**Kick-off: pressure-side pool cleaner**

We are starting a wheeled pool cleaner that runs on water from a booster pump and collects debris by itself. The customer sells pool equipment online to owners of in-ground pools. Nobody demonstrates it to the buyer, and a cleaner that arrives cracked or won't leave a corner comes back. Plan for 40,000 a year.

**Supply.** The pump gives 50 l/min at about 2 bar at the cleaner, through a 5/8 inch hose that is sourced separately. No electricity in the water.

**Work**
- Wheel drive rated 0.39 N m at 32 rpm, and 1 N m when held. Travel at least 0.25 m/s.
- Pick up leaves, sand and pebbles up to 8 mm high, with at least 120 l/min of pool water drawn through the collector.
- Hold 1 kg of debris, as weighed under water. The owner empties it without tools.
- Stir up fine dust so that the pool's own filter can take it.
- Get away from walls and corners without help.

**Handling and shipping**
- The rigid body fits 450 x 300 x 300 mm once everything that comes off by hand is off.
- No more than 5.5 kg dry, without the feed hose.
- It will be set down hard on the pool's edge: 300 N on any one wheel.
- It survives a 0.8 m drop in its carton.
- Owners change tyres with nothing more than a screwdriver.

**Environment.** Chlorinated water up to 35 °C, full sun between runs, and sand everywhere.

**Who makes it.** A plastics moulder with a hand assembly line. Its moulds can have side slides but no unscrewing cores, so any thread in plastic is cut afterwards or comes as a metal insert.

# The design

## Sharing out 50 litres a minute

At 2 bar, water leaves a nozzle at √(2 × 200,000 / 1,000) = 20 m/s; I count on 18 m/s. The water has four jobs:

- lifting debris: three 3.2 mm jets
- turning the wheels: one 2.5 mm jet
- pushing from behind: one 4 mm jet
- stirring dust: one 2.5 mm jet at the end of a loose tail

Together that is 46.5 mm², and 46.5 mm² × 18 m/s = 50 l/min. The pump gives just that at about 2 bar, and a throttle screw on the tail can leave more for the other jets.

At 32 rpm, 0.25 m/s needs a wheel of at least 150 mm. I take 175 mm, which gives 0.29 m/s.

## Choices that set the layout

| Question | Taken | Rejected | Why it loses |
|---|---|---|---|
| What drives it | Turbine and gears, helped by a thrust jet | Thrust jet alone | 1 N m at an 87.5 mm radius is 11.4 N. A jet needs 35 mm² for that, three quarters of all the water |
| Reduction, 20.25:1 | Two stages, 16 to 72 teeth | One stage | 324 teeth at module 1 make a 326 mm gear, larger than the wheel |
| Wheels | Three | Four | Four on a rigid frame rock on an uneven floor, and the left side would need a chain too |
| Drive to the right wheels | Ladder chain | Gear train | The 117 and 68 mm spans need two idlers and four open meshes, all in sand |
| Lifting jets | Three at the throat's edge | One in the middle | Its arm would cross the throat and catch leaves |

The left wheel slides on the cross shaft's hexagon, and its end screw alone holds it there. Pressed on, it would not come off with a screwdriver. The same shaft carries the drive sprocket on the right.

## An open throat

The belly stands 11 mm off the floor. An oval funnel, about 112 x 82 mm, leads to a 63.5 mm throat. The jets' bosses reach into it and leave a 40 mm circle between them.

The jets carry 24.1 mm² × 1,000 kg/m³ × (18 m/s)² = 7.8 N. Without losses that moves the throat's water at √(7.8 / (1,000 × 0.00317)) = 1.57 m/s, or 299 l/min. If mesh and debris take half, 149 l/min remain, of which 26 are the jets' own water. That leaves 123 l/min of pool water. Lifting jets of 3 mm would leave 117 l/min by the same sum, 3 short of the target. The tail's jet is only 2.5 mm, to free the water for the larger ones. The 123 l/min are still right at the limit, and have to be measured with debris in the bag.

## From a 2.5 mm jet to the wheels

The jet meets the turbine 33 mm from its axis: 0.088 kg/s × 18 m/s × 33 mm = 0.052 N m. Through 20.25:1 at 80% that is 0.85 N m. The required 1 N m when held depends on curved blades that throw part of the jet back. The running rating needs 0.39 / (20.25 × 0.8) = 0.024 N m at 650 rpm, under half of the stall torque, because a flooded rotor churns water.

At 1 N m the last gear pair carries 1 N m / 36 mm = 28 N. On 5.5 mm of face that bends a tooth with 28 / (5.5 × 1 × 0.3) = 17 MPa, and with 7 MPa at the rated torque; acetal yields at about 60 MPa and stands about 25 MPa in long running. Nylon would swell and jam.

The turbine spins freely on the cross shaft, on two bearings. That keeps both gear stages between two axes 44 mm apart. The gear case parts in the plane of these axes, so both shafts drop in already meshed.

All three sprockets have 26 teeth at 7.16 mm pitch, so all wheels turn alike. The chain pulls 1 N m / 29.7 mm = 34 N. Two rollers on one sprung carrier press on both runs and take up wear.

## 300 N on one wheel

Each right wheel turns on a fixed 8 mm stub axle. The load acts 54.5 mm from the axle block's face: 300 × 54.5 / 50.3 mm³ = 325 MPa in cold-drawn 316. A collar on the block bears in a saddle of the frame, so the screws only have to hold the block's inner end up. The inner screw sees about 980 N at the front and 1,100 N at the rear. Whether its insert holds that in PBT-GF30 has to be worked out from the maker's pull-out data.

The left wheel is worse. Its 6.35 mm hexagon shaft bends over 34 mm: 300 × 34.3 / 26.7 mm³ = 385 MPa at the bearing. Annealed 316 yields from about 205 MPa, so both bars must be ordered cold-drawn to class C800, with 500 MPa; the model names only 316.

All bearings are acetal with glass balls, because steel ones would rust. The outer bearing of a right wheel gets 300 × 48 / 41.5 = 347 N, and that of the left shaft 300 × 155 / 120.7 = 385 N. These bearings are the first thing I would test, once their maker gives a static rating; if it is lower, larger ones have to go in.

## Keeping it on its wheels

Under water the head should weigh about 0.7 kg. A sealed float of 0.3 litres sits high at the rear. Two steel weights of about 80 g each correct the balance: the front one keeps the nose down while driving, and the rear one brings the load inside the wheels at rest.

The right front tyre leads, so a wall stops that side first and swings the cleaner to the right. The nose slants back to the left to let it turn. The thrust jet swivels 12° each way for adjustment.

## Bag, tail and feed hose

The bag stands on the suction tube and comes off with a 22° twist; a zip empties it. Its panels enclose roughly 3 litres.

The tail is a soft 14 mm hose with seven loose wear rings. Its end fitting carries a foam scrubber and a 2.5 mm jet that pushes with 4.9 mm² × 1,000 × 18² = 1.6 N. A 3.5 mm jet would push with 3.1 N, but take 5 l/min more, which the lifting jets need. Whether 1.6 N stirs the dust is to be tested. The feed hose ends in a swivelling push-button connector on a mast, which is one moulding with the suction tube. There are no cables.

## Pieces and how they are made

At 40,000 a year, moulds suit nearly every plastic piece. Draft and parting lines shape the moulded ones.

| Pieces | Material | Process and what it asks |
|---|---|---|
| Frame, manifold, gear case, axle blocks, carrier, connector | PBT-GF30 | Moulded; brass inserts for the 10-32 screws; the blocks are moulded round their axles |
| Upper housing, suction tube, wheels | PC | Moulded; toughness for drops; long slides form the tube's bores |
| Bottom housing, cowl, float, grille, collar, hub caps, tail end | ASA | Moulded; stands sun |
| Gears, turbine, sprockets, rollers, thrust nozzle | Acetal | Moulded; pin gates on gear and sprocket hubs |
| Bearing and turbine spacers | Acetal | Sawn from tube |
| Shafts, axles, weights | 316 | Sawn from bar; shaft ends machined, weights drilled |
| Tyres | EPDM | Pressed and cured |
| Bag | Polyester cloth and mesh | Cut or formed over a pad, then sewn |
| Wear rings; scrubber; springs | PVC; foam; 316 | Moulded; foamed; coiled |

The manifold's seams are ultrasonic shear welds. The threads of connector, feed nut, thrust socket and retainer are cut.

Bought: chain, ten ball bearings, O-rings, screws, inserts, tail hose, zip and tapes.

## Building and opening it

1. Fit inserts, weights and suction tube to the frame, then the closed gearbox and the axle blocks.
2. Fit the carrier. Lay the chain round sprockets and rollers in a nest, and slide them on together.
3. Fit the right wheels, then the upper housing with cowl and float.
4. Fit the manifold from below, then the bottom housing with three screws.
5. Snap on the grille, and add tail, bag and connector.

To change the chain, the right wheels and both housings have to come off first.

## Against the brief

| Target | Verdict |
|---|---|
| 50 l/min at 2 bar | Not shown: the jets take 50 l/min at the assumed 18 m/s, but 56 at 20 m/s; measure it, and make them smaller if they take too much |
| 0.39 N m at 32 rpm | To be tested; churning loss is an estimate |
| 1 N m held | To be tested; 0.85 N m without help from the blades' shape; if that help falls short, the turbine's jet must grow to 2.75 mm |
| 0.25 m/s | To be tested with the drive; 32 rpm gives 0.29 m/s |
| Pebbles 8 mm high | To be tested; they fit under the belly (11 mm) and between the jets (40 mm), but the flow must lift them: a round one sinks at about 0.6 m/s, and 149 l/min rise through the bag's 75 mm neck at 0.56 m/s, so the neck may have to narrow |
| 120 l/min through the collector | To be tested with debris in the bag; 123 l/min on paper |
| 1 kg of debris | Missed on paper: in the bag's rear half it tips the cleaner at rest |
| Emptied without tools | Met: twist and zip |
| Stirs dust; leaves corners | To be tested |
| 450 x 300 x 300 mm | Met: 397 x 259 x 266 mm, bag and connector off, tail coiled |
| 5.5 kg | Met: 4.6 kg |
| 300 N on a wheel | To be tested; left shaft and plastic bearings are critical |
| 0.8 m carton drop | To be tested; carton and padding have yet to be designed |
| Tyres with a screwdriver | Met: one screw for each wheel; whether the left one works loose on its hexagon is to be tested |
| Warm chlorinated water, sun, sand | To be tested over a season, with the PC in a UV-stabilised grade that is still to be named |

Three weak spots come from my own choices, and the last two stay open:

- Anything stiff and higher than 11 mm is pushed along, not swallowed.
- With an empty bag, 7 N of weight at a friction of 0.6 grips with about 4.2 N, or 0.37 N m at the wheels, so the tyres slip just below the rated torque and long before the turbine stalls. To pass on 0.39 N m they need 7.4 N, so the float must shrink by about 40 ml or the weights grow.
- Debris that settles in the bag's rear half lies behind the line between rear and left wheel, and may tip the cleaner when the pump stops. The cleaner's 0.7 kg bears near the line between front and left wheel, about 80 mm ahead of this one, and balances 1 kg up to 0.7 × 80 / 1 = 56 mm behind it. The middle of the bag's rear half lies about 70 mm behind it, so 1 kg there does tip it: that half must come at least 14 mm forward.

design.py (build123d, millimetres) builds the pieces and their assembly, and ends with product, the parts list, where each made piece names the folder of its shop programs. Part 1 of 4:

FILE: design.py
"""Three-wheeled pressure-side pool cleaner. x runs to its right, y forward, z up; the origin lies on the floor under the vacuum tube."""

import functools
import math

from build123d import *


# ---------------------------------------------------------------- axes
TYRE_R, TYRE_W, TYRE_EDGE, RIM_R = 87.5, 47, 8, 73
AXLE_Z = TYRE_R
FRONT_Y, REAR_Y, CROSS_Y = 77, -108, -40
RIGHT_X, LEFT_X = 75, -90  # inner faces of the tyres
MAST_Y = -67
THROAT_R = 63.5 / 2
DRAFT = 0.7
SLOPE = math.tan(math.radians(DRAFT))

# ---------------------------------------------------------------- fasteners
THREAD_10, THREAD_8, PITCH_32, FEED_PITCH = 4.83, 4.17, 0.794, 1.5  # 10-32 and 8-32 UN, and the feed nut's metric fine thread
THREAD_L, TAP_DRILL, TAP_DRILL_L, END_CONE = 10, 3.4, 13, 1  # the 8-32 holes in the shafts' ends
SHORT_SCREW, LONG_SCREW, CLEAR_10 = 9.5, 22, 5.4
INSERT_D, INSERT_L, BOSS_D = 6.4, 7, 11  # the hole for a heat-set insert
TAPPING_D, TAPPING_L, TAPPING_PILOT = 4.2, 16, 3.3
SMALL_D, SMALL_L, SMALL_PILOT = 2.9, 9.5, 2.3
SEAM_STEP = 1.2
# The manifold's two seams are ultrasonic shear joints: a tongue leads into the other part's skin, whose edge stands on a step with WELD_BITE of interference
# The horn sinks the skin by WELD_SINK
WELD_SKIN, WELD_BITE, WELD_SINK, WELD_LEAD, WELD_PLAY, FLASH_TRAP = 1.15, 0.3, 1.2, 0.8, 0.05, 0.3
WELD_REBATE = WELD_LEAD + WELD_SINK + FLASH_TRAP
STAR_T, END_WASHER_T, SMALL_WASHER_T = 0.6, 1, 0.8

# ---------------------------------------------------------------- housings
WALL, BELLY_Z, SEAM_GAP = 3, 11, 0.1
NOSE_Z = (80, 110, 130, 148, 163, 178, 190, 194)  # heights of the rows below
NOSE_ROWS = {  # x: the y of nose and deck at each height
    -95: (48, 42, 29, 11, -11, -37, -70, -112),
    -50: (88, 80, 65, 41, 14, -16, -54, -106),
    -5: (116, 108, 94, 72, 47, 10, -39, -100),
    40: (136, 129, 117, 98, 73, 23, -35, -100),
    85: (143, 137, 126, 108, 83, 33, -31, -100)}
DECK_TAIL = ((-165, 192.5), (-240, 187))
CHIN = ((-0.01, 95), (0.07, 66), (0.28, 43), (0.58, 25), (0.88, 14), (1.08, BELLY_Z))  # share of the chin's length behind the nose, z
CHIN_L = {-95: 44, -50: 50, -5: 56, 40: 64, 85: 70}
FLANK_ROWS = (  # y; right: x at the seam, x and z of the crease; left: the same
    (-230, 41, 31, 162, -44, -22, 165),
    (-188, 48.5, 40, 169, -58, -41, 173),
    (-146, 56, 51, 175, -69, -55, 178),
    (-104, 61, 57, 180, -75, -64, 177),
    (-62, 65, 60, 181, -78, -69, 172),
    (-20, 68, 62, 178, -80, -74, 158),
    (22, 67, 63, 170, -82, -78, 136),
    (64, 64, 60, 156, -81, -79, 110),
    (106, 56, 53, 132, -78, -77, 99),
    (148, 44, 42, 104, -74, -73, 97))
LEDGE, BAND_LEAN, TUCK = 3, 0.5, 4  # the step at the crease, the lean of the band above it, the flanks' tuck at the belly
TROUGH_ROWS = ((-222, -14, 16, 193), (-190, -28, 28, 184), (-150, -42, 39, 178), (-100, -50, 47, 177), (-50, -56, 53, 175), (-10, -54, 54, 172), (28, -20, 30, 182))  # y, left and right x at z = 200, floor
STERN_ROWS = ((5, -66, -0.12), (16, -100, -0.12), (24, -114, -0.15), (36, -130, -0.26), (58, -148, -0.35), (88, -156, -0.39), (120, -165, -0.37), (150, -183, -0.3), (172, -199, -0.21), (205, -226, -0.08))  # z, y at x = 0, skew
GUSSET_Z = 176  # where the wall that fills the corners above the grille meets the stern
DISC_R, DISC_TILT, HUB_HOLE_R = 76, 0.9, 16
RIGHT_DISC = ((0, 74), (DISC_R, 71), (DISC_R, 64), (46, 33), (0, 33))  # r, distance from the middle plane
LEFT_DISC = ((0, 89), (DISC_R, 86), (DISC_R, 79), (71, 73), (71, 55), (0, 55))
VENTS, VENT_TURN = 5, 18
VENT = ((27, 0), (47, 1), (63, 16), (60, 24), (56, 33), (43, 12))  # its corners, with a point on the arc between each two
FUNNEL_A, FUNNEL_B, FUNNEL_TURN, FUNNEL_TOP = 56, 41, 15, 28.6
COVER_SCREWS = ((22, 53, 50), (32, -48, 52), (-62, -37, 33))  # x, y, z of the seat on frame, shaft arm and gear case
HOUSING_SCREWS, HOUSING_SEAT_Z = ((3, 62), (35, -75), (-32, -91)), 142
COWL_SCREWS = ((-22, 50, 163), (26, 54, 169.5))
FLOAT_SCREW = (0, -150, 179.5)

# ---------------------------------------------------------------- cowl and float
COWL_WALL, COWL_FOOT_Z, COWL_FULL = 2.8, 118, 2.5
COWL_ROWS = (  # y, half width at the foot, top
    (-244, 36, 224), (-220, 44, 227), (-198, 50, 229), (-172, 55, 232), (-140, 58, 236), (-104, 60, 239), (-68, 60, 240), (-36, 61, 238),
    (-8, 61, 231), (18, 60, 221), (40, 56, 207), (56, 48, 192), (68, 38, 175), (77, 27, 158), (83, 16, 141), (86, 9, 130))
COWL_TIP, WING_TIP_L, WING_TIP_W = (-232, 221), 84, 44.5
COWL_EDGE_RIGHT = ((-205, 211), (-168, 205), (-130, 211), (-100, 219), (-67, 223), (-35, 220), (-8, 208), (10, 194), (24, 170), (32, 140))  # y, z
COWL_EDGE_LEFT = ((-205, 212), (-172, 207), (-135, 213), (-105, 222), (-72, 226), (-42, 221), (-24, 208), (-13, 191), (-7, 168), (-4, 140))
FLOAT_Z, FLOAT_WALL, FLOAT_CROWN = 215, 2.5, 0.8
DIRECTOR_FOOT, DIRECTOR_CREST = 0.8, 0.2  # the widths of the float's energy director
FLOAT_PROFILE = ((19, -207), (29, -186), (34, -150), (30.5, -120), (20, -91))  # r, y

# ---------------------------------------------------------------- grille
EGG = ((46.5, 78), (46, 105), (40, 136), (27, 168), (0, 183), (-30, 173.5), (-53, 145), (-65, 110), (-66, 80), (-59, 55), (-43, 37), (-21, 26), (0, 23), (19, 27), (34, 38), (43, 56))  # x, z
OVAL_A, OVAL_B, OVAL_Z, OVAL_Y = 20, 45, 73, -104
GRILLE_WALL, GRILLE_BOWL, GRILLE_LIP, LIP_T, FLANGE_W = 2.1, 0.12, 0.8, 2, 1.6
CATCH_H, CATCH_W, CATCH_STEP = 0.5, 6, 18  # four catches on the oval plate hold the grille's lip
HOLE_D, HOLE_STEP, HOLE_ROWS = 6.8, 9.6, 6

# ---------------------------------------------------------------- wheels
SPOKES = 5
SPOKE_ROWS = ((5, 9, 8, 23), (10, 17, 10, 26.6), (16, 32, 12.5, 35), (18, 49, 13, 40.5), (14, 65, 13.5, 43.5), (8, 79, 14, 44))  # u, v, half width, top
SPOKE_BACK = ((0, 10), (RIM_R, 29))  # the cone that the spokes' open backs lie on
SPOKE_WALL, RIM_SKIRT, RIM_CROWN, LINING_R, TYRE_STRETCH = 3, 12, (73.7, 43), 69.8, 1.55  # the tyre's bore is 2% under the rim
HUB_R, HUB_FACE, HUB_SKIRT, HUB_WALL, HUB_END = 21.5, 27, 12, 2.4, -18.5
CAP_R, CAP_LEG_R, CAP_LEG_ARC, CAP_LEDGE, CAP_BARB = 15, 14, 24, 19, 0.6
SPLINES, SPLINE_ROOT, SPLINE_TIP, SPLINE_L = 12, 9.6, 11.2, 9
BEARING_R, BEARING_W, RACE_R, STUB_D = 9.5, 6, 5.6, 8  # size 698, and the same outside with a hexagon bore
SEAT_R = BEARING_R - 0.025  # snug, as moulded: shoulders, not the fit, keep each plastic bearing in its place
LEFT_SEAT, DRIVE_SEAT, SOCKET_FLOOR = 24, 5, 2.2  # left wheel and drive sprocket: the washer's seat, and the floor that the screw clamps on the shaft's end
SOCKET_LAND, CRUSH_W, DRIVE_RING_R = 6, 0.8, 11
HUB_BEARING = 14  # the outer bearing's seat, from the tyre's inner face
FRONT_TURN, REAR_TURN = -9, -12

# ---------------------------------------------------------------- gearbox
MODULE, PINION_Z, WHEEL_Z, BACKLASH = 1, 16, 72, 0.3
GEAR_STEP = WHEEL_Z / PINION_Z
IDLER_Y = CROSS_Y + MODULE * (PINION_Z + WHEEL_Z) / 2
HEX_AF, HEX_END_D = 6.35, 6  # 1/4 inch hexagon bar
HEX_CORNER, HEX_TIGHT, HEX_SLIDE = HEX_AF / math.sqrt(3), HEX_AF - 0.04, HEX_AF + 0.05
TURBINE_R, TURBINE_X, TURBINE_W, BLADES, BLADE_ROOT = 38, -59, 12, 20, 29
HOOKS, HOOK_R, HOOK_Z, HOOK_W, HOOK_T, HOOK_BARB, TURBINE_LID_T = 6, 24, TURBINE_W + 1.05, 5, 1.4, 0.5, 2.6
PINION_W, GEAR_W, COMPOUND_X, OUTPUT_X = 7.5, 5.5, -66, -73
CASE_WALL, CASE_R, CASE_IN_X, CASE_STEP_X, CASE_BACK_X, CASE_OUT_X = 2.3, 42.5, -40.5, -56, -70, -77.3
OUTER_BEARING_X, IDLER_BEARING_X, ARM_BEARING_X, TURBINE_BEARING_X = -82.2, -41.4, 38.5, -57
TURBINE_SPACER_L, ROTOR_FLOAT, SLEEVE_R, COVER_HUB_R, SPIGOT_R, CASE_NOSE_R = 5.5, 0.4, 4.8, 11.6, 9.6, 15.9
COVER_BEARING_X = TURBINE_BEARING_X + BEARING_W + TURBINE_SPACER_L
ROTOR_END_X = COVER_BEARING_X + BEARING_W + TURBINE_SPACER_L + ROTOR_FLOAT
POCKET_PLAY, HELD_FLOAT, FREE_FLOAT = 0.05, 0.1, 0.6  # round a bearing, and at each of its faces: the left one locates a shaft, and the right one floats
ARM_R, ARM_BORE, EAR_H, CASE_RIBS = 7, 4.3, 7, (-69, -64.2, -59.4)
CASE_EARS = ((-50, 55), (-58, -92), (37, -60), (38, -21))
CASE_SCREWS, CASE_BOSS_D = ((-63.5, 52.5), (17, -51.5), (-47.5, -87.5)), 6.6  # they keep the gearbox shut off the frame
SEAT_Z = AXLE_Z + EAR_H  # where gearbox and axle blocks meet the frame

# ---------------------------------------------------------------- chain drive
CHAIN_X, CHAIN_PITCH, CHAIN_W, CHAIN_WIRE, CHAIN_EYE = 53, 7.16, 10.5, 1.2, 2  # No. 18 ladder chain, 0.282 inch pitch
SPROCKET_Z, TOOTH_W = 26, 5
PITCH_R = CHAIN_PITCH / 2 / math.sin(math.pi / SPROCKET_Z)
BLOCK_FACE_X, GUIDE_DISC_R, SPROCKET_BEARING_X = 44, 35.5, 47.5
SPACER_D, SPACER_WALL, SPACER_L = 11, 1.4, RIGHT_X + HUB_BEARING - SPROCKET_BEARING_X - BEARING_W  # between a wheel's two bearings
FRONT_BLOCK, REAR_BLOCK = ((27, 21), (35, -17)), ((27, 15), (37.5, -14))  # their screws: x, and y from the axle
# A wheel's load presses its block's collar into a saddle of the frame, 14.5 outboard of the inner screw: 300 N pull 980 N on that insert. The inner ear's socket and the saddle set the toe.
BLOCK_R, MOUTH_R, MOUTH_W, SADDLE_Z, PILOT_H, PILOT_R = 7.4, 10, 4, 96, 1.2, 6.7
STUB_X, STUB_CHAMFER, STUB_END = 28, 0.5, RIGHT_X + HUB_BEARING + BEARING_W - 0.2
ROLLERS, ROLLER_R, ROLLER_CORE, ROLLER_W, ROLLER_PIN = ((9, 77.5), (33, 53)), 16.5, 7.5, 14.4, 7  # the upper one's flanges pass the drive sprocket's teeth by 1.2
RELIEF_GAP, RELIEF_Z = 1.4, 30  # the bottom housing's room round the lower roller, and its floor
GUIDE_PINS, GUIDE_D, GUIDE_L, GUIDE_THREAD = ((37.5, 18.5), (36.5, 32)), 6.35, 38.1, 6.35
# The spring gives 26 N, 16 mm beside the chain's push, on a guide 29 mm long. With the front wheel jammed, the driving chain lifts the rollers with 13 N, and 6.7 N stay in the slack run.
TENSION_D, TENSION_WIRE = 9.1, 1.1
LUG_Z, LUG_H, CARRIER_T, CARRIER_LIFT = 61.1, 8, 3, 4
GUARD_R, GUARD_ARC, GUARD_SCREW = 34, (45, 100), (34.5, CROSS_Y)

# ---------------------------------------------------------------- frame, tube and mast
DECK_Z, DECK_T, FENCE_H, RIB_H, RIB_T = 104, 3.4, 10, 8, 2.4
DECK_TOP, FENCE_TOP = DECK_Z + DECK_T, DECK_Z + DECK_T + FENCE_H
DECK = ((43, 118, 8), (0, 102, 60), (-40, 78, 60), (-63, 60, 5), (-63, 48, 3), (-54, 48, 3), (-54, 6, 3), (-39.5, 6, 3), (-39.5, -84.5, 3), (-66, -84.5, 4), (-66, -99, 4),
        (-19, -99, 4), (-15.5, -80, 3), (-15.5, -52, 9), (15.5, -52, 9), (15.5, -80, 3), (19, -99, 3), (31.5, -112, 4), (31.5, -129, 4), (43, -129, 4))
RIBS = (((40, 111), (-6, 95.5)), ((-6, 95.5), (-36, 76.5)), ((-36, 76.5), (-50, 55)), ((-50, 55), (-22, 50)), ((-22, 50), (22, 53)), ((22, 53), (35, 60)), ((-22, 50), (-28, 81.5)), ((27, 98), (40, 111)), ((35, 60), (36.5, 32)), ((-22, 50), (-36, 22)))
TOP_RIBS = (((-53, 22), (-30, 16)), ((-38, 77), (-20, 31)), ((-3, 99), (-8, 73)), ((30, 112), (15, 68)), ((42, 77), (9, 64)), ((42, 43), (20, 32)), ((-48, 69), (-3, 62)),
            ((-38.5, -30), (-22, -30)), ((-38.5, -66), (-29, -66)), ((42, -49), (29, -49)), ((42, -84), (35, -101)), ((-47, -98), (-47, -85.5)), ((42, 58), (9, 61)))
BRACE_Y, TIE, KNEE_H, KNEE_L = -84, ((19.5, -94), (31, -80)), 12, 4  # the rear arm: where its brace meets the keel, the tie on top of it, and the knee on its fence
# Under water the head weighs 0.72 kg. The front weight keeps its nose down as it drives, and the rear one brings the load 15 mm inside the wheels when it stands.
BALLAST, BALLAST_AT, REAR_BALLAST_AT, BALLAST_HOLE = (35, 20, 15), (5, 78.5), (33, -102.5), 5.5
TUBE_FOOT_Z, TUBE_TOP_Z, TUBE_R, SOCKET_R, SOCKET_Z, WAIST_Z = 56, 225, 40, 37.2, 197, 100
TUBE_SCREWS, TUBE_SEAT_Z, TUBE_LUG_T = ((0, 46), (21, -77.5), (-21, -77.5)), 108.5, 4
TUBE_HEAD_Z = TUBE_SEAT_Z + TUBE_LUG_T - 0.27  # the spot faces under the screws
MAST_R, MAST_RIBS = 15, (156, 175, 194, 212)
LATCH_Z, LATCH_T, NIPPLE_R, FEED_SEAL_Z = 248.7, 2.4, 9.3, 261.3
BAYONET_Z, BAYONET_H, BAYONET_R, BAYONET_START, BAYONET_ARC, BAYONET_TURN = 201, 4.5, 38.2, 19, 12, 22
LOCKED_AT = BAYONET_START + BAYONET_TURN + BAYONET_ARC / 2
DETENT_Z, DETENT_H, DETENT_R, FINGER_W, FINGER_ROOT, FINGER_SLIT = 208.5, 3, 37.9, 8, 224, 1.2  # a sprung bump over each lug; both hold 1.2 N m

# ---------------------------------------------------------------- manifold
SPLIT_Z, DUCT_WALL, RING_R, RING_H, DUCT_R, BRANCH_R = 40, 2.2, 45, 11, 10.5, 7
JETS, JET_R, JET_D = 3, 27, 3.2
RISER_R, RISER_SEAL_Z = 13, 115
NOZZLE_AT, NOZZLE_D = (-52, -73), 2.5
MANIFOLD_SCREWS, MANIFOLD_LUG_T = ((-23, -57), (21, -62), (-22, 50)), 3
CHAMBER_Y, TAIL_Z, THRUST_Z = -84, 100, 42
CHAMBER_EDGE, CHAMBER_FLOOR, CHAMBER_SEAM_Y, NECK_W, POT_H = -1, 3, -100, 16, 16  # the edge is measured from the grille's oval
BALL_R, BALL_Y, THRUST_D, THRUST_L, GLAND_D, GLAND_PITCH = 6.5, -107.2, 4, 24, 18, 1.5  # M18 x 1.5
BALL_SEAL_BORE, BALL_SEAL_CORD = 8, 2.5  # the ball squeezes the cord by 0.53, or 21%, into the corner of its seat
VALVE_Y, VALVE_BOSS, VALVE_L, VALVE_TURNS, VALVE_OUT = -119.5, 14, 15.9, 6, 15  # the screw that throttles the tail, with its turns from open to home and to out

# ---------------------------------------------------------------- connector, bag and tail
BUTTON_X, BUTTON_Z, BUTTON_R, LATCH_TRAVEL, FEED_THREAD, SWIVEL_TURN = 18.2, 257, 9, 1.8, 24, -48
HOOD_GAP, HOOD_T, HOOD_X = 0.5, 1.8, 19  # the arch over the button
COLLAR_R, COLLAR_TOP, NECK_R, NECK_FOOT, NECK_TOP, CLOTH, MESH, TAPE_W, TAPE_T = 41, 260, 37.5, 230, 309, 0.5, 0.3, 10, 3.2
BAG_TURN, RING_SEAT = -12, 229
WELT_T, WELT_H, NECK_RING_H, DIRECTOR = 1.1, 5, 12, 0.4  # welt and cloth are 1.6 thick, and the gap over them is 0.4
SEAM_TAPE_ARC, SEAM_TAPE_T, ZIP_HEM_W, ZIP_HEM_T = 12, 1, 12, 0.6
BAG_ROWS = (  # z; y of the rear edge, the dart and the front edge; puff of the rear chamber, at the dart and of the front one; how pointed the edges are. Without wrinkles
    (NECK_TOP, -198, -NECK_R, NECK_R, 0, 0, NECK_R, 0.5),
    (335, -196, -41, 48, 20, 0, 38, 0.62),
    (372, -196, -55, 58, 31, 1, 38, 0.85),
    (420, -204, -78, 51, 36, 13, 38, 0.9),
    (468, -221, -92, 38, 36, 29, 36, 0.9),
    (510, -232, -104, 15, 31, 30, 29, 0.9),
    (539, -238, -120, -12, 22, 22, 20, 0.9),
    (559, -244, -135, -28, 10, 10, 9, 0.9),
    (570, -249, -150, -52, 0, 0, 0, 0.9))
BAG_HEM = (8, 8, 8, 10, 11, 9, 5, 1, 0)  # how the rear chamber's hem rises from the neck
LOOP, ZIP_W = ((-152, 0), (-138, 6), (-114, 10), (-96, 5), (-84, 0)), 4.5
TAIL_STATIONS = (  # the wear rings: x, y, z, heading, dip
    (-87, -325, 22.5, 228, 11), (-171, -400, 17.5, 184, 0), (-279, -338, 17.5, 114, 0), (-279, -217, 17.5, 54, 0), (-177, -162, 17.5, 0, 0), (-53, -219, 17.5, -43, 0), (43, -320, 24.5, -46, -2.5))
HOSE_R, HOSE_BORE, WEAR_R, WEAR_W, SLEEVE_L, SLEEVE_GAP = 7, 4.75, 17, 11.5, 23, 2
FOAM_R, FOAM_L, END_R, END_NECK = 27, 55, 12, 36
PRONGS, PRONG_R, PRONG_L, SLOT_W, SLOT_L, END_RIBS, END_RIB_R, END_RIB_STEP = 4, 14, 24, 7, 21, 3, 14.8, 4
# The jet draws pool water in between the prongs, through 170 mm2, and so keeps its thrust of about 1.6 N.
MIXER_Z, MIXER_R, HOSE_SOCKET_Z, HOSE_SOCKET_R = 30, 9.5, 8, 8.5
FOAM_BARBS, FOAM_BARB_H, FOAM_BARB_L, FOAM_STRETCH = (48, 62, 76), 2, 7, 0.8  # the barbs' square faces look toward the hose
TAIL_JET_D, CLAMP_W, CLAMP_T = 2.5, 7, 0.6


# ================================================================ sketches and features that many pieces use
def polar(r, degrees):
    return r * math.cos(math.radians(degrees)), r * math.sin(math.radians(degrees))


def along_x(x, y=0.0, z=0.0, way=1):
    """A work plane on a wheel axis: u forward (backward if way is -1), v up."""
    return Plane((x, y, z), x_dir=(0, way, 0), z_dir=(way, 0, 0))


def astern(y, x=0.0, z=0.0):
    """A work plane that looks backward: u to the right, v up."""
    return Plane((x, y, z), x_dir=(1, 0, 0), z_dir=(0, -1, 0))


def upright(x, y, z=0.0):
    return Plane((x, y, z), x_dir=(1, 0, 0), z_dir=(0, 0, 1))


def outline(corners, plane=Plane.XY):
    """A face through (u, v) corners; a third number rounds that corner."""
    points, runs = [Vector(*c[:2]) for c in corners], []
    for k, corner in enumerate(corners):
        p = points[k]
        if len(corner) == 2:
            runs.append((p,))
            continue
        a, b = (points[k - 1] - p).normalized(), (points[(k + 1) % len(points)] - p).normalized()
        half = math.acos(a.dot(b)) / 2
        reach = corner[2] / math.tan(half)
        runs.append((p + a * reach, p + (a + b).normalized() * (corner[2] / math.sin(half) - corner[2]), p + b * reach))
    edges = []
    for run, following in zip(runs, runs[1:] + runs[:1]):
        edges += [Edge.make_three_point_arc(*run)] if len(run) == 3 else []
        edges.append(Edge.make_line(run[-1], following[0]))
    return plane * Face(Wire(edges))


def arcs(points, plane=Plane.XY):
    """A face bounded by arcs: corner, point on the arc, next corner, and so on round."""
    ring = [*points, points[0]]
    return plane * Face(Wire([Edge.make_three_point_arc(*ring[k:k + 3]) for k in range(0, len(points), 2)]))


def turned(profile, plane=Plane.XY, arc=360):
    """An (r, z) profile revolved about the plane's normal."""
    return plane * Solid.revolve(outline(profile, Plane.XZ), arc, Axis.Z)


def peg(x, y, z0, z1, d, slope=SLOPE):
    """An upright boss or hole, d across at z0, whose radius changes by slope toward z1."""
    return turned([(0, z0), (d / 2, z0), (d / 2 + slope * abs(z1 - z0), z1), (0, z1)], upright(x, y))


def rod(start, end, r):
    way = Vector(end) - Vector(start)
    return Solid.make_cylinder(r, way.length, Plane(start, z_dir=way))


def slab(x0, x1, y0, y1, z0, z1):
    return Solid.make_box(abs(x1 - x0), abs(y1 - y0), abs(z1 - z0), upright(min(x0, x1), min(y0, y1), min(z0, z1)))


def inset(corners, by, closed=True):
    """The corners moved to the left of their run, which is inward for a counter-clockwise outline."""
    points, moved = [Vector(*c[:2]) for c in corners], []
    for k, p in enumerate(points):
        before = (p - points[k - 1]).normalized() if k or closed else None
        after = (points[(k + 1) % len(points)] - p).normalized() if k < len(points) - 1 or closed else before
        before = after if before is None else before
        q = p + Vector(-before.Y - after.Y, before.X + after.X) * (by / (1 + before.dot(after)))
        turn = math.copysign(by, before.cross(after).Z)
        moved.append((q.X, q.Y, *(max(r - turn, 0.4) for r in corners[k][2:])))
    return moved


def drafted(corners, z0, z1, slope=SLOPE, plane=Plane.XY):
    """A counter-clockwise outline at z0 drawn out to z1, narrowing by slope."""
    ends = (corners, z0), (inset(corners, slope * abs(z1 - z0)), z1)
    return Solid.make_loft([outline(c, plane.offset(z)).outer_wire() for c, z in ends], ruled=True)


def web(start, end, thickness, z0, z1, slope=SLOPE):
    """A rib between two points, thickest at z0."""
    a, b = Vector(*start), Vector(*end)
    side = Vector(a.Y - b.Y, b.X - a.X).normalized() * thickness / 2
    return drafted([(p.X, p.Y) for p in (a - side, b - side, b + side, a + side)], z0, z1, slope)


def curve(points, plane=Plane.XY):
    """A spline through (u, v) points at even parameters, so that the sections of a loft run in step."""
    return Edge.make_spline([plane.from_local_coords(tuple(p)) for p in points], parameters=list(range(len(points))))


def section(runs, plane):
    """A closed wire through runs of points: a spline through each longer run, and lines between the runs."""
    edges = []
    for run, following in zip(runs, runs[1:] + runs[:1]):
        edges += [curve(run, plane)] if len(run) > 1 else []
        edges.append(Edge.make_line(plane.from_local_coords(run[-1]), plane.from_local_coords(following[0])))
    return Wire(edges)


def loop(points):
    return Wire([Edge.make_spline([Vector(p) for p in points], periodic=True, parameters=list(range(len(points) + 1)))])


def around(shape, count, start=0.0):
    return [shape.rotate(Axis.Z, start + 360 * k / count) for k in range(count)]


def hexagon(across_flats, plane=Plane.XY):
    return outline([polar(across_flats / math.sqrt(3), 60 * k) for k in range(6)], plane)


def toothed(count, flank):
    """The corners of straight-sided teeth all round; flank: (radius, half width in degrees) from root to tip."""
    tooth = [(r, -a) for r, a in flank] + [(r, a) for r, a in flank[::-1]]
    return [polar(r, a + 360 * k / count) for k in range(count) for r, a in tooth]


def gear(teeth, plane=Plane.XY):
    """Involute teeth of 20 degrees, the first on the u axis."""
    pitch = MODULE * teeth / 2
    base, root, tip = pitch * math.cos(math.radians(20)), pitch - 1.25 * MODULE, pitch + MODULE
    involute = lambda r: math.degrees(math.tan(math.acos(base / r)) - math.acos(base / r))
    half = lambda r: 90 / teeth - math.degrees(BACKLASH / 4 / pitch) + involute(pitch) - involute(max(r, base))
    start, edges = max(base, root), []
    flank = (start, pitch, tip)
    for k in range(teeth):
        at = lambda r, side, step=0: polar(r, 360 * (k + step) / teeth + side * half(r))
        edges += [Edge.make_line(at(root, -1), at(start, -1))] if start > root else []
        edges += [Edge.make_three_point_arc(*(at(r, -1) for r in flank)), Edge.make_line(at(tip, -1), at(tip, 1)), Edge.make_three_point_arc(*(at(r, 1) for r in flank[::-1]))]
        edges += [Edge.make_line(at(start, 1), at(root, 1))] if start > root else []
        edges.append(Edge.make_line(at(root, 1), at(root, -1, 1)))
    return plane * Face(Wire(edges))


def stepped_seam(z, middle):
    """All below a welded seam, and the inner half of the wall for a step above it, which locates the two shells."""
    return slab(-150, 150, -250, 150, z - 60, z).fuse(middle & slab(-150, 150, -250, 150, z - 1, z + SEAM_STEP))


def insert_hole(x, y, mouth, end):
    """The seat of a brass insert, and the cored hole behind it."""
    way = math.copysign(1, end - mouth)
    seat = mouth + way * INSERT_L
    return turned([(0, mouth - way), (INSERT_D / 2 + 0.055, mouth - way), (INSERT_D / 2 - 0.035, seat), (INSERT_D / 2 - 0.15, seat), (INSERT_D / 2 - 0.15 - 0.011 * abs(end - seat), end), (0, end)], upright(x, y))


# ================================================================ the skin: each body is the outside, or the room within a wall
DISCS = ((FRONT_Y, 1, RIGHT_DISC), (REAR_Y, 1, RIGHT_DISC), (CROSS_Y, -1, LEFT_DISC))


def deck_body(wall):
    """Nose and deck, lofted across the cleaner."""
    sections = []
    for x, ys in NOSE_ROWS.items():
        run = inset([*zip(ys, NOSE_Z), *DECK_TAIL], wall * 1.1, closed=False)
        sections.append(section([run, [(DECK_TAIL[-1][0], 70)], [(run[0][0], 70)]], along_x(x)))
    return Solid.make_loft(sections)


def chin_body(wall):
    """Chin and belly, lofted across the cleaner."""
    sections = []
    for x, ys in NOSE_ROWS.items():
        run = inset([(ys[0] - 0.8 - share * CHIN_L[x], z) for share, z in CHIN[::-1]], wall * 1.1, closed=False)
        run[0] = (run[0][0], BELLY_Z + wall)
        sections.append(section([run, [(run[-1][0], 105)], [(-240, 105)], [(-240, BELLY_Z + wall)]], along_x(x)))
    return Solid.make_loft(sections)


def upper_flanks(wall):
    """The side walls with their crease, ledge and band, lofted along the cleaner."""
    def side(seam, x, z, way):
        seam, x = seam - way * wall, x - way * wall
        rise = [(seam + (x - seam) * 0.3 * t + (x - seam) * 0.7 * t * abs(t) ** 1.5 - way * 0.012 * (z - AXLE_Z) * t, AXLE_Z + (z - wall - AXLE_Z) * t) for t in (-6 / (z - AXLE_Z), 0.35, 0.7, 1)]
        ledge = (rise[-1][0] - way * (LEDGE - wall * 0.3), z + 1 - wall)
        return rise, ledge, (ledge[0] - way * BAND_LEAN * 42, ledge[1] + 42)
    sections = []
    for y, *sizes in FLANK_ROWS:
        (right, right_ledge, right_band), (left, left_ledge, left_band) = side(*sizes[:3], 1), side(*sizes[3:], -1)
        squeeze = lambda p, way: (way * max(way * p[0], 2), p[1])
        right_band, left_band = squeeze(right_band, 1), squeeze(left_band, -1)
        sections.append(section([right, [right_ledge], [right_band], [(right_band[0], 240)], [(left_band[0], 240)], [left_band], [left_ledge], left[::-1]], astern(y)))
    return Solid.make_loft(sections)


def lower_flanks(wall):
    sections = []
    for y, right, _, _, left, _, _ in FLANK_ROWS:
        side = lambda seam, way: [(seam - way * (wall + TUCK * share), z) for share, z in ((1.4, 2), (0.45, 45), (-0.04, 93))]
        sections.append(section([side(right, 1), side(left, -1)[::-1]], astern(y)))
    return Solid.make_loft(sections)


def trough(wall):
    """The hollow between the shoulders, in which float and mast stand."""
    sections = []
    for y, left, right, floor in TROUGH_ROWS:
        run = inset([(left, 200), (0.68 * left, floor + 0.33 * (200 - floor)), (0, floor), (0.68 * right, floor + 0.33 * (200 - floor)), (right, 200)], -wall, closed=False)
        sections.append(section([run, [(run[-1][0], 215)], [(run[0][0], 215)]], astern(y + math.copysign(wall, y))))
    return Solid.make_loft(sections)


def stern_line(x):
    return [(y + skew * x, z) for z, y, skew in STERN_ROWS]


def stern_y(x, z):
    """Where the slanted stern lies."""
    return curve(stern_line(x)).intersect(Axis((0, z, 0), (1, 0, 0)))[0].X


def stern(wall):
    """All that lies behind the stern's face."""
    sections = []
    for x in (-100, 100):
        run = inset(stern_line(x), -wall * 1.05, closed=False)
        sections.append(section([run, [(-290, run[-1][1])], [(-290, -5)], [(run[0][0], -5)]], along_x(x)))
    return Solid.make_loft(sections, ruled=True)


def discs(wall, side):
    """The round shields behind the wheels; each half leans away from the seam for its draft."""
    bodies = []
    for y, way, profile in DISCS:
        rim = inset(profile[::-1], wall)
        rim = [(0, rim[0][1] - 2 * wall), *rim[1:-2], (*rim[-2], max(2.5 - wall, 0.5)), (0, rim[-1][1])]
        bodies.append(turned(rim, along_x(0, y, AXLE_Z, way)).rotate(Axis((way * profile[0][1], y, AXLE_Z), (0, 1, 0)), -way * side * DISC_TILT))
    return bodies


def vents(side, reach=2):
    """Those of the five curved slots in each shield that reach that side of the seam, with the shield's side."""
    slots = []
    for y, way, profile in DISCS:
        for slot in around(arcs(VENT), VENTS, VENT_TURN):
            if side * (slot.bounding_box().max.Y if side > 0 else slot.bounding_box().min.Y) > 0:
                slots.append((way, Solid.extrude(along_x(way * (profile[1][1] - WALL - reach), y, AXLE_Z) * slot, (way * 16, 0, 0))))
    return slots


def hub_holes():
    return [rod((way * (profile[0][1] - 6), y, AXLE_Z), (way * 95, y, AXLE_Z), HUB_HOLE_R) for y, way, profile in DISCS]


def egg_opening(clearance, y0=-240, y1=-100):
    return Solid.extrude(Face(loop([(x, y0, z) for x, z in inset(EGG, -clearance)])), (0, y1 - y0, 0))


@functools.cache
def upper_hull(wall):
    return (deck_body(wall) & upper_flanks(wall)).solid().cut(trough(wall)).solid()


@functools.cache
def lower_hull(wall):
    return (chin_body(wall) & lower_flanks(wall)).solid().cut(stern(wall)).solid()


def keyhole():
    """The opening for tube, ribs and mast, wider at the top."""
    r, w = TUBE_R + 0.6, 19.4
    slot = drafted([(-w, 0), (-w, MAST_Y - 17, 16), (w, MAST_Y - 17, 16), (w, 0)], 150, 210, -SLOPE)
    return [peg(0, 0, 140, 210, 2 * r), slot]


def make_upper_housing():
    ends = [(x, stern_y(x, GUSSET_Z) + WALL / 2) for x in (-60, 50)]
    corners = web(*ends, WALL, 196, GUSSET_Z - 25).cut(egg_opening(0.4, y0=-250))  # upright, not flush with the stern
    room = upper_hull(WALL).cut(corners).fuse(*discs(WALL, 1))
    bosses = [peg(x, y, HOUSING_SEAT_Z, 200, BOSS_D) & upper_hull(WALL / 2) for x, y in HOUSING_SCREWS]
    with BuildPart() as housing:
        add(upper_hull(0))
        add(stern(0), mode=Mode.SUBTRACT)
        add(discs(0, 1))
        add(room, mode=Mode.SUBTRACT)
        split(bisect_by=Plane.XY.offset(AXLE_Z + SEAM_GAP))
        add(keyhole(), mode=Mode.SUBTRACT)
        add(hub_holes() + [slot for _, slot in vents(1)], mode=Mode.SUBTRACT)
        add(bosses)
        add([insert_hole(x, y, HOUSING_SEAT_Z, roof_z(upper_hull(0), x, y) - 4.5) for x, y in HOUSING_SCREWS], mode=Mode.SUBTRACT)
        for x, y, z in (*COWL_SCREWS, FLOAT_SCREW):  # raised seats for cowl and float, with the screw's head in a pocket below
            add(peg(x, y, z, z - 30, 13, 0.05).cut(upper_hull(WALL / 2)))
            add([peg(x, y, z - WALL, z - 32, 8.6, 0.05), peg(x, y, z + 1, z - 5, TAPPING_D + 0.4, 0)], mode=Mode.SUBTRACT)
    return housing.part


def roof_z(body, x, y):
    return max(point.Z for point, _ in body.find_intersection_points(Axis((x, y, 0), (0, 0, 1))))


def funnel(wall):
    """The intake: a skewed oval in the belly that narrows to the throat."""
    sections = []
    for share, z in ((1.25, BELLY_Z - 2), (0.85, BELLY_Z + 1.5), (0.35, 19.5), (0, FUNNEL_TOP + 0.5)):
        a, b = (THROAT_R + (size - THROAT_R) * share + wall * (1 + 0.6 * share) for size in (FUNNEL_A, FUNNEL_B))
        sections.append(Wire([Edge.make_ellipse(a + 0.01, b, Plane.XY.offset(z + wall * share * 0.5))]).rotate(Axis.Z, FUNNEL_TURN))
    return Solid.make_loft(sections)


def roller_relief():
    """A shallow pocket in the flank, open upward, into which the lower roller sinks as the chain wears"""
    (y, z), face, half = ROLLERS[1], CHAIN_X + ROLLER_W / 2 + RELIEF_GAP, ROLLER_R + RELIEF_GAP
    return drafted([(CHAIN_X, y - half), (face, y - half), (face, y + half), (CHAIN_X, y + half)], RELIEF_Z, z, -SLOPE)


def make_bottom_housing():
    room = lower_hull(WALL).fuse(*discs(WALL, -1))
    with BuildPart() as housing:
        add(lower_hull(0))
        add(discs(0, -1))
        add(room, mode=Mode.SUBTRACT)
        split(bisect_by=Plane.XY.offset(AXLE_Z - SEAM_GAP), keep=Keep.BOTTOM)
        add(egg_opening(0.4), mode=Mode.SUBTRACT)
        add(hub_holes() + [slot for _, slot in vents(-1)], mode=Mode.SUBTRACT)
        add(roller_relief(), mode=Mode.SUBTRACT)
        add(funnel(2.2) & slab(-90, 90, -90, 90, BELLY_Z + 1, FUNNEL_TOP))
        add([peg(x, y, z, BELLY_Z + 1, 15.4, 0.025) for x, y, z in COVER_SCREWS])
        add(funnel(0), mode=Mode.SUBTRACT)
        add([peg(x, y, z - 3, BELLY_Z - 1, 10.8, 0.025) for x, y, z in COVER_SCREWS], mode=Mode.SUBTRACT)
        add([peg(x, y, z + 1, z - 5, CLEAR_10, 0) for x, y, z in COVER_SCREWS], mode=Mode.SUBTRACT)
    return housing.part


@functools.cache
def cowl_dome(wall):
    """The surface that cowl and wing are cut from."""
    sections = []
    for k, (y, half, top) in enumerate(COWL_ROWS):
        before, after = COWL_ROWS[max(k - 1, 0)], COWL_ROWS[min(k + 1, len(COWL_ROWS) - 1)]
        dy, dz = after[0] - before[0], after[2] - before[2]
        lean = math.atan2(-dz, dy)
        y, half, top = y - wall * math.sin(lean) * (0.85 if k else 4), half - wall * (1 - 0.25 * math.sin(lean) ** 2), top - wall * (math.cos(lean) + 0.15 * math.sin(lean))
        arch = [(math.copysign(abs(c) ** (2 / COWL_FULL), c) * half, COWL_FOOT_Z + abs(s) ** (2 / COWL_FULL) * (top - COWL_FOOT_Z)) for c, s in (polar(1, a) for a in (0, 12, 28, 46, 66, 90, 114, 134, 152, 168, 180))]
        sections.append(section([arch], astern(y)))
    return Solid.make_loft(sections)


def cowl_cuts(lift=0.0):
    """What lies under the wing's waved edge, on the right and on the left."""
    cuts = []
    for edge, way in ((COWL_EDGE_RIGHT, 1), (COWL_EDGE_LEFT, -1)):
        run = inset([COWL_TIP, *edge], lift, closed=False)
        face = Face(section([run, [(run[-1][0], 100)], [(-300, 100)], [(-300, run[0][1])]], Plane.YZ))
        cuts.append(Solid.extrude(face, (way * 130, 0, 0)))
    return cuts


def wing_tip_cut():
    """What lies behind the wing's round tip."""
    tip = Face(Wire([Edge.make_ellipse(WING_TIP_W, WING_TIP_L, upright(0, COWL_TIP[0] + WING_TIP_L, 190))]))
    return slab(-70, 70, -260, -175, 195, 245).cut(Solid.extrude(tip, (0, 0, 60)))


def float_body(grow=0.0):
    run = [(r + grow * 1.05, y) for r, y in FLOAT_PROFILE]
    run[0], run[-1] = (run[0][0] - 0.5 * grow, run[0][1] - grow), (run[-1][0] - 0.4 * grow, run[-1][1] + grow)
    return Solid.revolve(Face(section([run, [(0, run[-1][1] + FLOAT_CROWN)], [(0, run[0][1] - FLOAT_CROWN)]], Plane.XY)).rotate(Axis.Y, 90), 360, Axis.Y).moved(Pos(0, 0, FLOAT_Z))


def cowl_holes():
    return [peg(0, 0, 250, 190, 2 * COLLAR_R + 1.2), peg(0, MAST_Y, 250, 228, 2 * MAST_R + 1.4)]


def make_cowl():
    bosses = [peg(x, y, z, 215, 8.4, 0.01) & cowl_dome(COWL_WALL / 2) for x, y, z in COWL_SCREWS]
    with BuildPart() as cowl:
        add(cowl_dome(0))
        add(cowl_dome(COWL_WALL).moved(Pos(0, 0, -0.01)), mode=Mode.SUBTRACT)
        for cut in cowl_cuts():
            add(cut, mode=Mode.SUBTRACT)
        add(wing_tip_cut(), mode=Mode.SUBTRACT)
        add(upper_hull(0).moved(Pos(0, 0.15, 0.2)), mode=Mode.SUBTRACT)
        add([float_body(0.1), *cowl_holes()], mode=Mode.SUBTRACT)
        add(bosses)
        add([peg(x, y, z - 1, roof_z(cowl_dome(0), x, y) - 5, TAPPING_PILOT + 0.15, -0.01) for x, y, z in COWL_SCREWS], mode=Mode.SUBTRACT)
    return cowl.part


def float_shell(side, seam):
    """Half of the sealed float, with a ring on each flat end."""
    with BuildPart() as shell:
        add(float_body())
        add(float_body(-FLOAT_WALL), mode=Mode.SUBTRACT)
        for (r, y), way in ((FLOAT_PROFILE[0], 1), (FLOAT_PROFILE[-1], -1)):
            add(turned([(r - 3.4, 0.2 * way), (r - 2.6, -0.1 * way), (r - 1.8, 0.2 * way), (r - 2.6, way)], astern(y, 0, FLOAT_Z)), mode=Mode.SUBTRACT)
        add(stepped_seam(seam, float_body(-FLOAT_WALL / 2 + side * 0.03)), mode=Mode.SUBTRACT if side > 0 else Mode.INTERSECT)
    return shell.part


def make_float_top():
    return float_shell(1, FLOAT_Z)


def float_plan(wall, z):
    """The float's outline at its seam, so far inside its skin, laid at the height z."""
    return Pos(0, 0, z - FLOAT_Z) * float_body(-wall).split(Plane.XY.offset(FLOAT_Z), Keep.BOTTOM).faces().sort_by(Axis.Z)[-1].outer_wire()


def float_director():
    """The ridge that melts and seals the seam, in one closed loop on the step"""
    middle, crest = 0.75 * FLOAT_WALL, FLOAT_Z + SEAM_STEP
    outer, inner = (Solid.make_loft([float_plan(middle + way * DIRECTOR_FOOT / 2, crest - DIRECTOR), float_plan(middle + way * DIRECTOR_CREST / 2, crest)], ruled=True) for way in (-1, 1))
    return outer.cut(inner)


def make_float_bottom():
    # The top stands on the energy director, as it does before the horn sinks it and shuts the seam
    x, y, z = FLOAT_SCREW
    with BuildPart() as shell:
        add(float_shell(-1, FLOAT_Z - DIRECTOR))
        add(float_director())
        add(peg(x, y, z, z + TAPPING_L + 1, 8.6, -SLOPE))
        add(peg(x, y, z - 1, z + TAPPING_L - 1.5, TAPPING_PILOT + 0.1, -0.01), mode=Mode.SUBTRACT)
    return shell.part

# ================================================================ grille
def oval(grow):
    return [((OVAL_A + grow) * c, OVAL_Z + (OVAL_B + grow) * s) for c, s in (polar(1, 360 * k / len(EGG)) for k in range(len(EGG)))]


@functools.cache
def grille_rings(back):
    """Three rings from the oval to the rim, on the side that shows (back 0) or the hidden one (back 1)."""
    inner, middle, outer = [], [], []
    for (x0, z0), (x1, z1), (xe, ze), (xo, zo) in zip(oval(0), inset(EGG, 2.2), EGG, oval(FLANGE_W)):
        a, b = Vector(x0, OVAL_Y, z0), Vector(x1, stern_y(x1, z1), z1)
        out = Vector(b.X - a.X, 0, b.Z - a.Z)
        halfway = (a + b) / 2 + out * GRILLE_BOWL * max(z0 - OVAL_Z, 0) / OVAL_B
        normal = (out.normalized() * (a.Y - b.Y) + Vector(0, out.length, 0)).normalized()
        inner.append(a + (Vector(xo, OVAL_Y + LIP_T, zo) - a) * back)
        middle.append(halfway + normal * GRILLE_WALL * 1.15 * back)
        outer.append(b + (Vector(xe, stern_y(xe, ze) + 2, ze) - b) * back)
    return inner, middle, outer


def ring_skin(rings):
    """The surface through closed rings of points."""
    return Shell.make_loft([loop(ring) for ring in rings]).faces()


def grille_holes():
    centres, inside = [], outline(inset(EGG, HOLE_D / 2 + 2.2))
    for row in range(HOLE_ROWS):
        line = Edge.make_ellipse(OVAL_B + 10 + 10 * row, OVAL_A + 8 + 9.4 * row)
        for k in range(-20, 21):
            share = (k + 0.5 * (1 - row % 2)) * HOLE_STEP / line.length
            p = line.position_at(share % 1)
            if abs(share) < 0.4 and inside.is_inside((p.Y, OVAL_Z + p.X, 0)):
                centres.append((p.Y, OVAL_Z + p.X))
    return centres


def grille_pins():
    """The holes, drafted toward the side that shows."""
    bowl = ring_skin(grille_rings(0))[0]
    depth = lambda x, z: bowl.find_intersection_points(Axis((x, 0, z), (0, -1, 0)))[0][0].Y
    return [turned([(0, -30), (HOLE_D / 2 - 30 * SLOPE, -30), (HOLE_D / 2 + 20 * SLOPE, 20), (0, 20)], astern(depth(x, z), x, z)) for x, z in grille_holes()]


def grille_blank():
    front, back = grille_rings(0), grille_rings(1)
    edge = [Vector(p.X, p.Y - 2, p.Z) for p in back[-1]]
    lip_front, lip_back = ([(x, y, z) for x, z in oval(-GRILLE_LIP)] for y in (OVAL_Y, OVAL_Y + LIP_T))
    runs = ([lip_front, front[0]], front, [front[-1], edge], [edge, back[-1]], back[::-1], [back[0], lip_back], [lip_back, lip_front])
    return Solid(Shell([face for run in runs for face in ring_skin(run)])).fix()


def make_grille():
    with BuildPart() as grille:
        add(grille_blank())
        add(grille_pins(), mode=Mode.SUBTRACT)
    return grille.part


# ================================================================ wheels: z runs outward from the tyre's inner face
def make_tyre():
    """A smooth tread whose inner side wall turns in and lines the rim up to the spokes."""
    lip, (r, z) = spoke_back(69) - 0.3, RIM_CROWN
    bore = [(RIM_R, TYRE_W, 0.8), (RIM_R - 0.1, TYRE_W - 1.5), (r - TYRE_STRETCH, z), (r - TYRE_STRETCH - 0.5, RIM_SKIRT)]
    with BuildPart() as tyre:
        revolve(outline([(67.9, 0), (TYRE_R, 0, TYRE_EDGE), (TYRE_R, TYRE_W, TYRE_EDGE), *bore, (LINING_R + 0.1, RIM_SKIRT), (LINING_R - 0.1, lip), (68.2, lip)], Plane.XZ), Axis.Z)
    return tyre.part


def spoke_back(r):
    (r0, z0), (r1, z1) = SPOKE_BACK
    return z0 + (z1 - z0) * (r - r0) / (r1 - r0)


def spoke_body(wall, hand):
    sections = []
    for k, (u, v, half, top) in enumerate(SPOKE_ROWS):
        before, after = SPOKE_ROWS[max(k - 1, 0)], SPOKE_ROWS[min(k + 1, len(SPOKE_ROWS) - 1)]
        way, foot = Vector(hand * (after[0] - before[0]), after[1] - before[1]), spoke_back(math.hypot(u, v)) - 4
        arch = [((half - wall) * c, (top - foot - wall) * s - (wall if s < 0.1 else 0)) for c, s in (polar(1, 22.5 * n) for n in range(9))]
        sections.append(section([arch], Plane((hand * u, v, foot), x_dir=(-way.Y, way.X, 0), z_dir=way)))
    return Solid.make_loft(sections)


def spoked_wheel(hand):
    """Rim, five hollow curved spokes, and the five-sided hub with the slots for its cap."""
    ring = turned([(15.6, spoke_back(15.6)), (71.5, spoke_back(71.5)), (71.5, TYRE_W), (15.6, TYRE_W)])
    hollow = spoke_body(SPOKE_WALL, hand) & peg(0, 0, 0, TYRE_W, 2 * 68.6, -0.017)
    spoke = spoke_body(0, hand).cut(hollow) & ring
    pocket = CAP_LEG_R + 0.15
    with BuildPart() as wheel:
        revolve(outline([(LINING_R + 0.25, RIM_SKIRT), (RIM_CROWN[0] - 0.5, RIM_SKIRT), RIM_CROWN, (RIM_R, TYRE_W - 1), (70.6, TYRE_W - 1, 1), (68.8, 36, 12), (68.7, spoke_back(69)), (LINING_R - 0.05, spoke_back(69))], Plane.XZ), Axis.Z)
        add(drafted([(*polar(HUB_R, 90 + hand * 6 + 72 * k), 8) for k in range(SPOKES)], HUB_SKIRT, HUB_FACE))
        add(around(spoke, SPOKES))
        add(turned([(0, 0), (pocket + 1, 0), (pocket + 0.7, CAP_LEDGE), (pocket + 0.05, CAP_LEDGE), (pocket - 0.06, HUB_FACE - HUB_WALL), (0, HUB_FACE - HUB_WALL)]), mode=Mode.SUBTRACT)
        slot = turned([(11.9, HUB_FACE - 3), (pocket - 0.08, HUB_FACE - 3), (pocket - 0.08, HUB_FACE + 1), (11.9, HUB_FACE + 1)], arc=CAP_LEG_ARC + 3)
        add(around(slot, 2, -(CAP_LEG_ARC + 3) / 2), mode=Mode.SUBTRACT)
    return wheel.part


def splines(root, tip, play=0.0):
    """The hub's twelve splines, drafted from their root to the hub's end."""
    return drafted(inset(toothed(SPLINES, ((SPLINE_ROOT, 9), (SPLINE_TIP, 5))), -play), root, tip)


def make_wheel():
    seat_top = HUB_BEARING + BEARING_W
    with BuildPart() as wheel:
        add(spoked_wheel(1))
        revolve(outline([(0, HUB_END + SPLINE_L), (SPLINE_TIP + 0.15, HUB_END + SPLINE_L), (11.75, HUB_FACE - 1), (0, HUB_FACE - 1)], Plane.XZ), Axis.Z)
        add(splines(HUB_END + SPLINE_L, HUB_END))
        bore = [(0, HUB_END - 1), (7.9, HUB_END - 1), (7.5, HUB_BEARING), (SEAT_R - 0.02, HUB_BEARING), (SEAT_R + 0.06, seat_top), (BEARING_R + 0.4, HUB_FACE + 1), (0, HUB_FACE + 1)]
        revolve(outline(bore, Plane.XZ), Axis.Z, mode=Mode.SUBTRACT)
    return wheel.part


def shaft_socket(mouth, seat, across=HEX_TIGHT):
    """A blind hexagon, true to size at its floor; where it is drafted, a rib on each flat keeps that size up to the mouth, and is crushed if the fit is tight. The screw passes through the floor."""
    floor, neck, crest = seat - SOCKET_FLOOR, seat - SOCKET_FLOOR - SOCKET_LAND, across / 2
    land = Plane.XY.offset(neck)
    rib = Solid.extrude(outline([(crest, neck), (crest, mouth + 1), (crest + 0.5, mouth), (crest + 1, mouth), (crest + 1, neck)], astern(CRUSH_W / 2)), (0, -CRUSH_W, 0))
    with BuildPart() as socket:
        extrude(hexagon(across, land), SOCKET_LAND)
        extrude(hexagon(across + 0.07, land), mouth - neck, taper=-0.6)
        add(around(rib, 6, 30), mode=Mode.SUBTRACT)
        add(peg(0, 0, floor, seat, THREAD_8 + 0.3))
    return socket.part


def make_left_wheel():
    """Slides on the cross shaft to the floor of its socket, where its end screw alone holds it; its nose pushes bearing and output gear to their places."""
    seat, nose = LEFT_SEAT, LEFT_X - OUTER_BEARING_X
    with BuildPart() as wheel:
        add(spoked_wheel(-1))
        revolve(outline([(0, nose), (RACE_R, nose), (6.3, nose + 2), (6.65, seat - HUB_WALL), (11.7, seat - HUB_WALL), (11.75, HUB_FACE - 1), (0, HUB_FACE - 1)], Plane.XZ), Axis.Z)
        rib = web((5, 0), (15.6, 0), 2.2, HUB_FACE - 1, nose + 3, 0.01) & turned([(0, nose + 3), (6, nose + 3), (16, HUB_SKIRT + 1), (16, HUB_FACE), (0, HUB_FACE)])
        add(around(rib, SPOKES, 90))
        add([peg(0, 0, seat, HUB_FACE + 1, 2 * BEARING_R), shaft_socket(nose, seat, HEX_SLIDE)], mode=Mode.SUBTRACT)
    return wheel.part


def make_hub_cap():
    """Its two barbs have a ramp on both sides, so that it can be prised off the wheel's screw."""
    r, barb = CAP_LEG_R, CAP_LEG_R + CAP_BARB
    with BuildPart() as cap:
        revolve(outline([(0, HUB_FACE + 1.4), (8, HUB_FACE + 1), (12, HUB_FACE), (CAP_R, HUB_FACE), (CAP_R - 0.3, HUB_FACE + 2.2, 1), (12.6, HUB_FACE + 2.4), (12, HUB_FACE + 1.9), (7, HUB_FACE + 3.2, 30), (0, HUB_FACE + 3.4)], Plane.XZ), Axis.Z)
        leg = turned([(r - 1.4, HUB_FACE + 0.5), (r - 1.2, CAP_LEDGE - 3), (r - 0.3, CAP_LEDGE - 3), (barb, CAP_LEDGE - 0.9), (barb, CAP_LEDGE - 0.45), (r, CAP_LEDGE + 0.15), (r, HUB_FACE + 0.5)], arc=2 * CAP_LEG_ARC)
        _, half = polar(r - 1.4, CAP_LEG_ARC / 2)
        add(around(leg.rotate(Axis.Z, -CAP_LEG_ARC) & drafted([(r - 3, -half), (r + 1, 0.2 - half), (r + 1, half - 0.2), (r - 3, half)], HUB_FACE + 1, CAP_LEDGE - 4), 2))
    return cap.part


def make_stub_axle():
    r, length = STUB_D / 2, STUB_END - STUB_X
    with BuildPart() as axle:
        revolve(outline([(0, 0), (r - STUB_CHAMFER, 0), (r, STUB_CHAMFER), (r, length - STUB_CHAMFER), (r - STUB_CHAMFER, length), (0, length)], Plane.XZ), Axis.Z)
        add(end_thread(length, -1), mode=Mode.SUBTRACT)
    return axle.part


def end_thread(z, way):
    """An 8-32 hole in the end of a shaft, with its tap drill beyond."""
    return turned([(0, z), (THREAD_8 / 2, z), (THREAD_8 / 2, z + way * THREAD_L), (TAP_DRILL / 2, z + way * THREAD_L), (TAP_DRILL / 2, z + way * TAP_DRILL_L), (0, z + way * (TAP_DRILL_L + END_CONE))])


def ear(x, y, z, height):
    return [peg(x, y, z, z + way * height, BOSS_D, -SLOPE) for way in (1, -1)]


def ear_hole(x, y, z, height):
    return turned([(0, z - height - 1), (CLEAR_10 / 2 + 0.1, z - height - 1), (CLEAR_10 / 2, z), (CLEAR_10 / 2 + 0.1, z + height + 1), (0, z + height + 1)], upright(x, y))


def axle_block(screws):
    """Moulded round the knurled end of its stub axle, which lies along x; a collar rings the mouth, and the inner ear has a socket for its post."""
    (x0, y0), (x1, y1), collar = *screws, BLOCK_FACE_X - MOUTH_W
    body = [(0, STUB_X - 2.3), (STUB_D / 2 - 0.3, STUB_X - 2.2), (BLOCK_R, STUB_X + 1), (BLOCK_R, collar - 0.2), (MOUTH_R, collar), (MOUTH_R, BLOCK_FACE_X - 0.3), (STUB_D / 2, BLOCK_FACE_X), (0, BLOCK_FACE_X)]
    with BuildPart() as block:
        add(turned(body, along_x(0)))
        for root, x, y in ((STUB_X + 5.5, x0, y0), (x1, x1, y1)):
            add([web((root, 0), (x, y), 8, 0, way * 1.6) for way in (1, -1)] + [web((root + side, 0), (x + side, y), 2.2, 0, way * 6.4) for way in (1, -1) for side in (2.7, -2.7)] + ear(x, y, 0, EAR_H))
        add(peg(x0, y0, 0, EAR_H + PILOT_H, 2 * PILOT_R, -SLOPE))
        add(peg(x0, y0, EAR_H, EAR_H + 2 * PILOT_H, BOSS_D - 0.2, 0.1), mode=Mode.SUBTRACT)
        add([ear_hole(x, y, 0, EAR_H) for x, y in screws] + [Pos(STUB_X, 0, 0) * Rot(0, 90, 0) * make_stub_axle()], mode=Mode.SUBTRACT)
    return block.part


def make_front_axle_block():
    return axle_block(FRONT_BLOCK)


def make_rear_axle_block():
    return axle_block(REAR_BLOCK)


def make_wheel_spacer():
    """Stands between block and bearing; its disc keeps the chain on the sprocket."""
    hub = SPROCKET_BEARING_X - BLOCK_FACE_X
    with BuildPart() as spacer:
        revolve(outline([(STUB_D / 2 + 0.1, 0), (GUIDE_DISC_R, 0), (GUIDE_DISC_R, 1.2), (GUIDE_DISC_R - 3, 2), (RACE_R + 0.6, 2), (RACE_R, hub), (STUB_D / 2 + 0.1, hub)], Plane.XZ), Axis.Z)
    return spacer.part


def ring(outer, inner, length):
    with BuildPart() as part:
        with BuildSketch():
            Circle(outer)
            Circle(inner, mode=Mode.SUBTRACT)
        extrude(amount=length)
    return part.part


def make_bearing_sleeve():
    return ring(SPACER_D / 2, SPACER_D / 2 - SPACER_WALL, SPACER_L)


def make_turbine_spacer():
    """One stands between the turbine's bearings, and one keeps them from walking toward the case's wall"""
    return ring(SPACER_D / 2, SPACER_D / 2 - SPACER_WALL, TURBINE_SPACER_L)


# ================================================================ chain drive: z runs outward from the chain's middle
def sprocket_rim():
    """Teeth that stand between the chain's rungs, on a rim and a web."""
    with BuildPart() as sprocket:
        extrude(outline(toothed(SPROCKET_Z, ((PITCH_R - 0.8, 4.7), (PITCH_R + 0.6, 4.1), (PITCH_R + 2.6, 2)))), TOOTH_W / 2, both=True)
        r = PITCH_R - CHAIN_EYE - 0.3
        revolve(outline([(0, -5), (r - 0.1, -5), (r, 0), (r - 0.1, 5), (0, 5)], Plane.XZ), Axis.Z)
        add([turned([(0, way * 1.1), (r - 1.6, way * 1.1), (r - 1.5, way * 6), (0, way * 6)]) for way in (1, -1)], mode=Mode.SUBTRACT)
    return sprocket.part


def make_wheel_sprocket():
    seat, floor = SPROCKET_BEARING_X - CHAIN_X, RIGHT_X + HUB_END - CHAIN_X - 0.5  # the hub stops short, and doesn't spread the bearings
    with BuildPart() as sprocket:
        add(sprocket_rim())
        revolve(outline([(0, seat), (11.7, seat), (11.8, 0), (13.4, 0), (13.2, floor + SPLINE_L), (0, floor + SPLINE_L)], Plane.XZ), Axis.Z)
        revolve(outline([(0, seat), (SEAT_R, seat), (SEAT_R, seat + BEARING_W), (7.6, seat + BEARING_W), (7.6, floor), (0, floor)], Plane.XZ), Axis.Z, mode=Mode.SUBTRACT)
        add(splines(floor + SPLINE_L + 0.5, floor, 0.15), mode=Mode.SUBTRACT)
    return sprocket.part
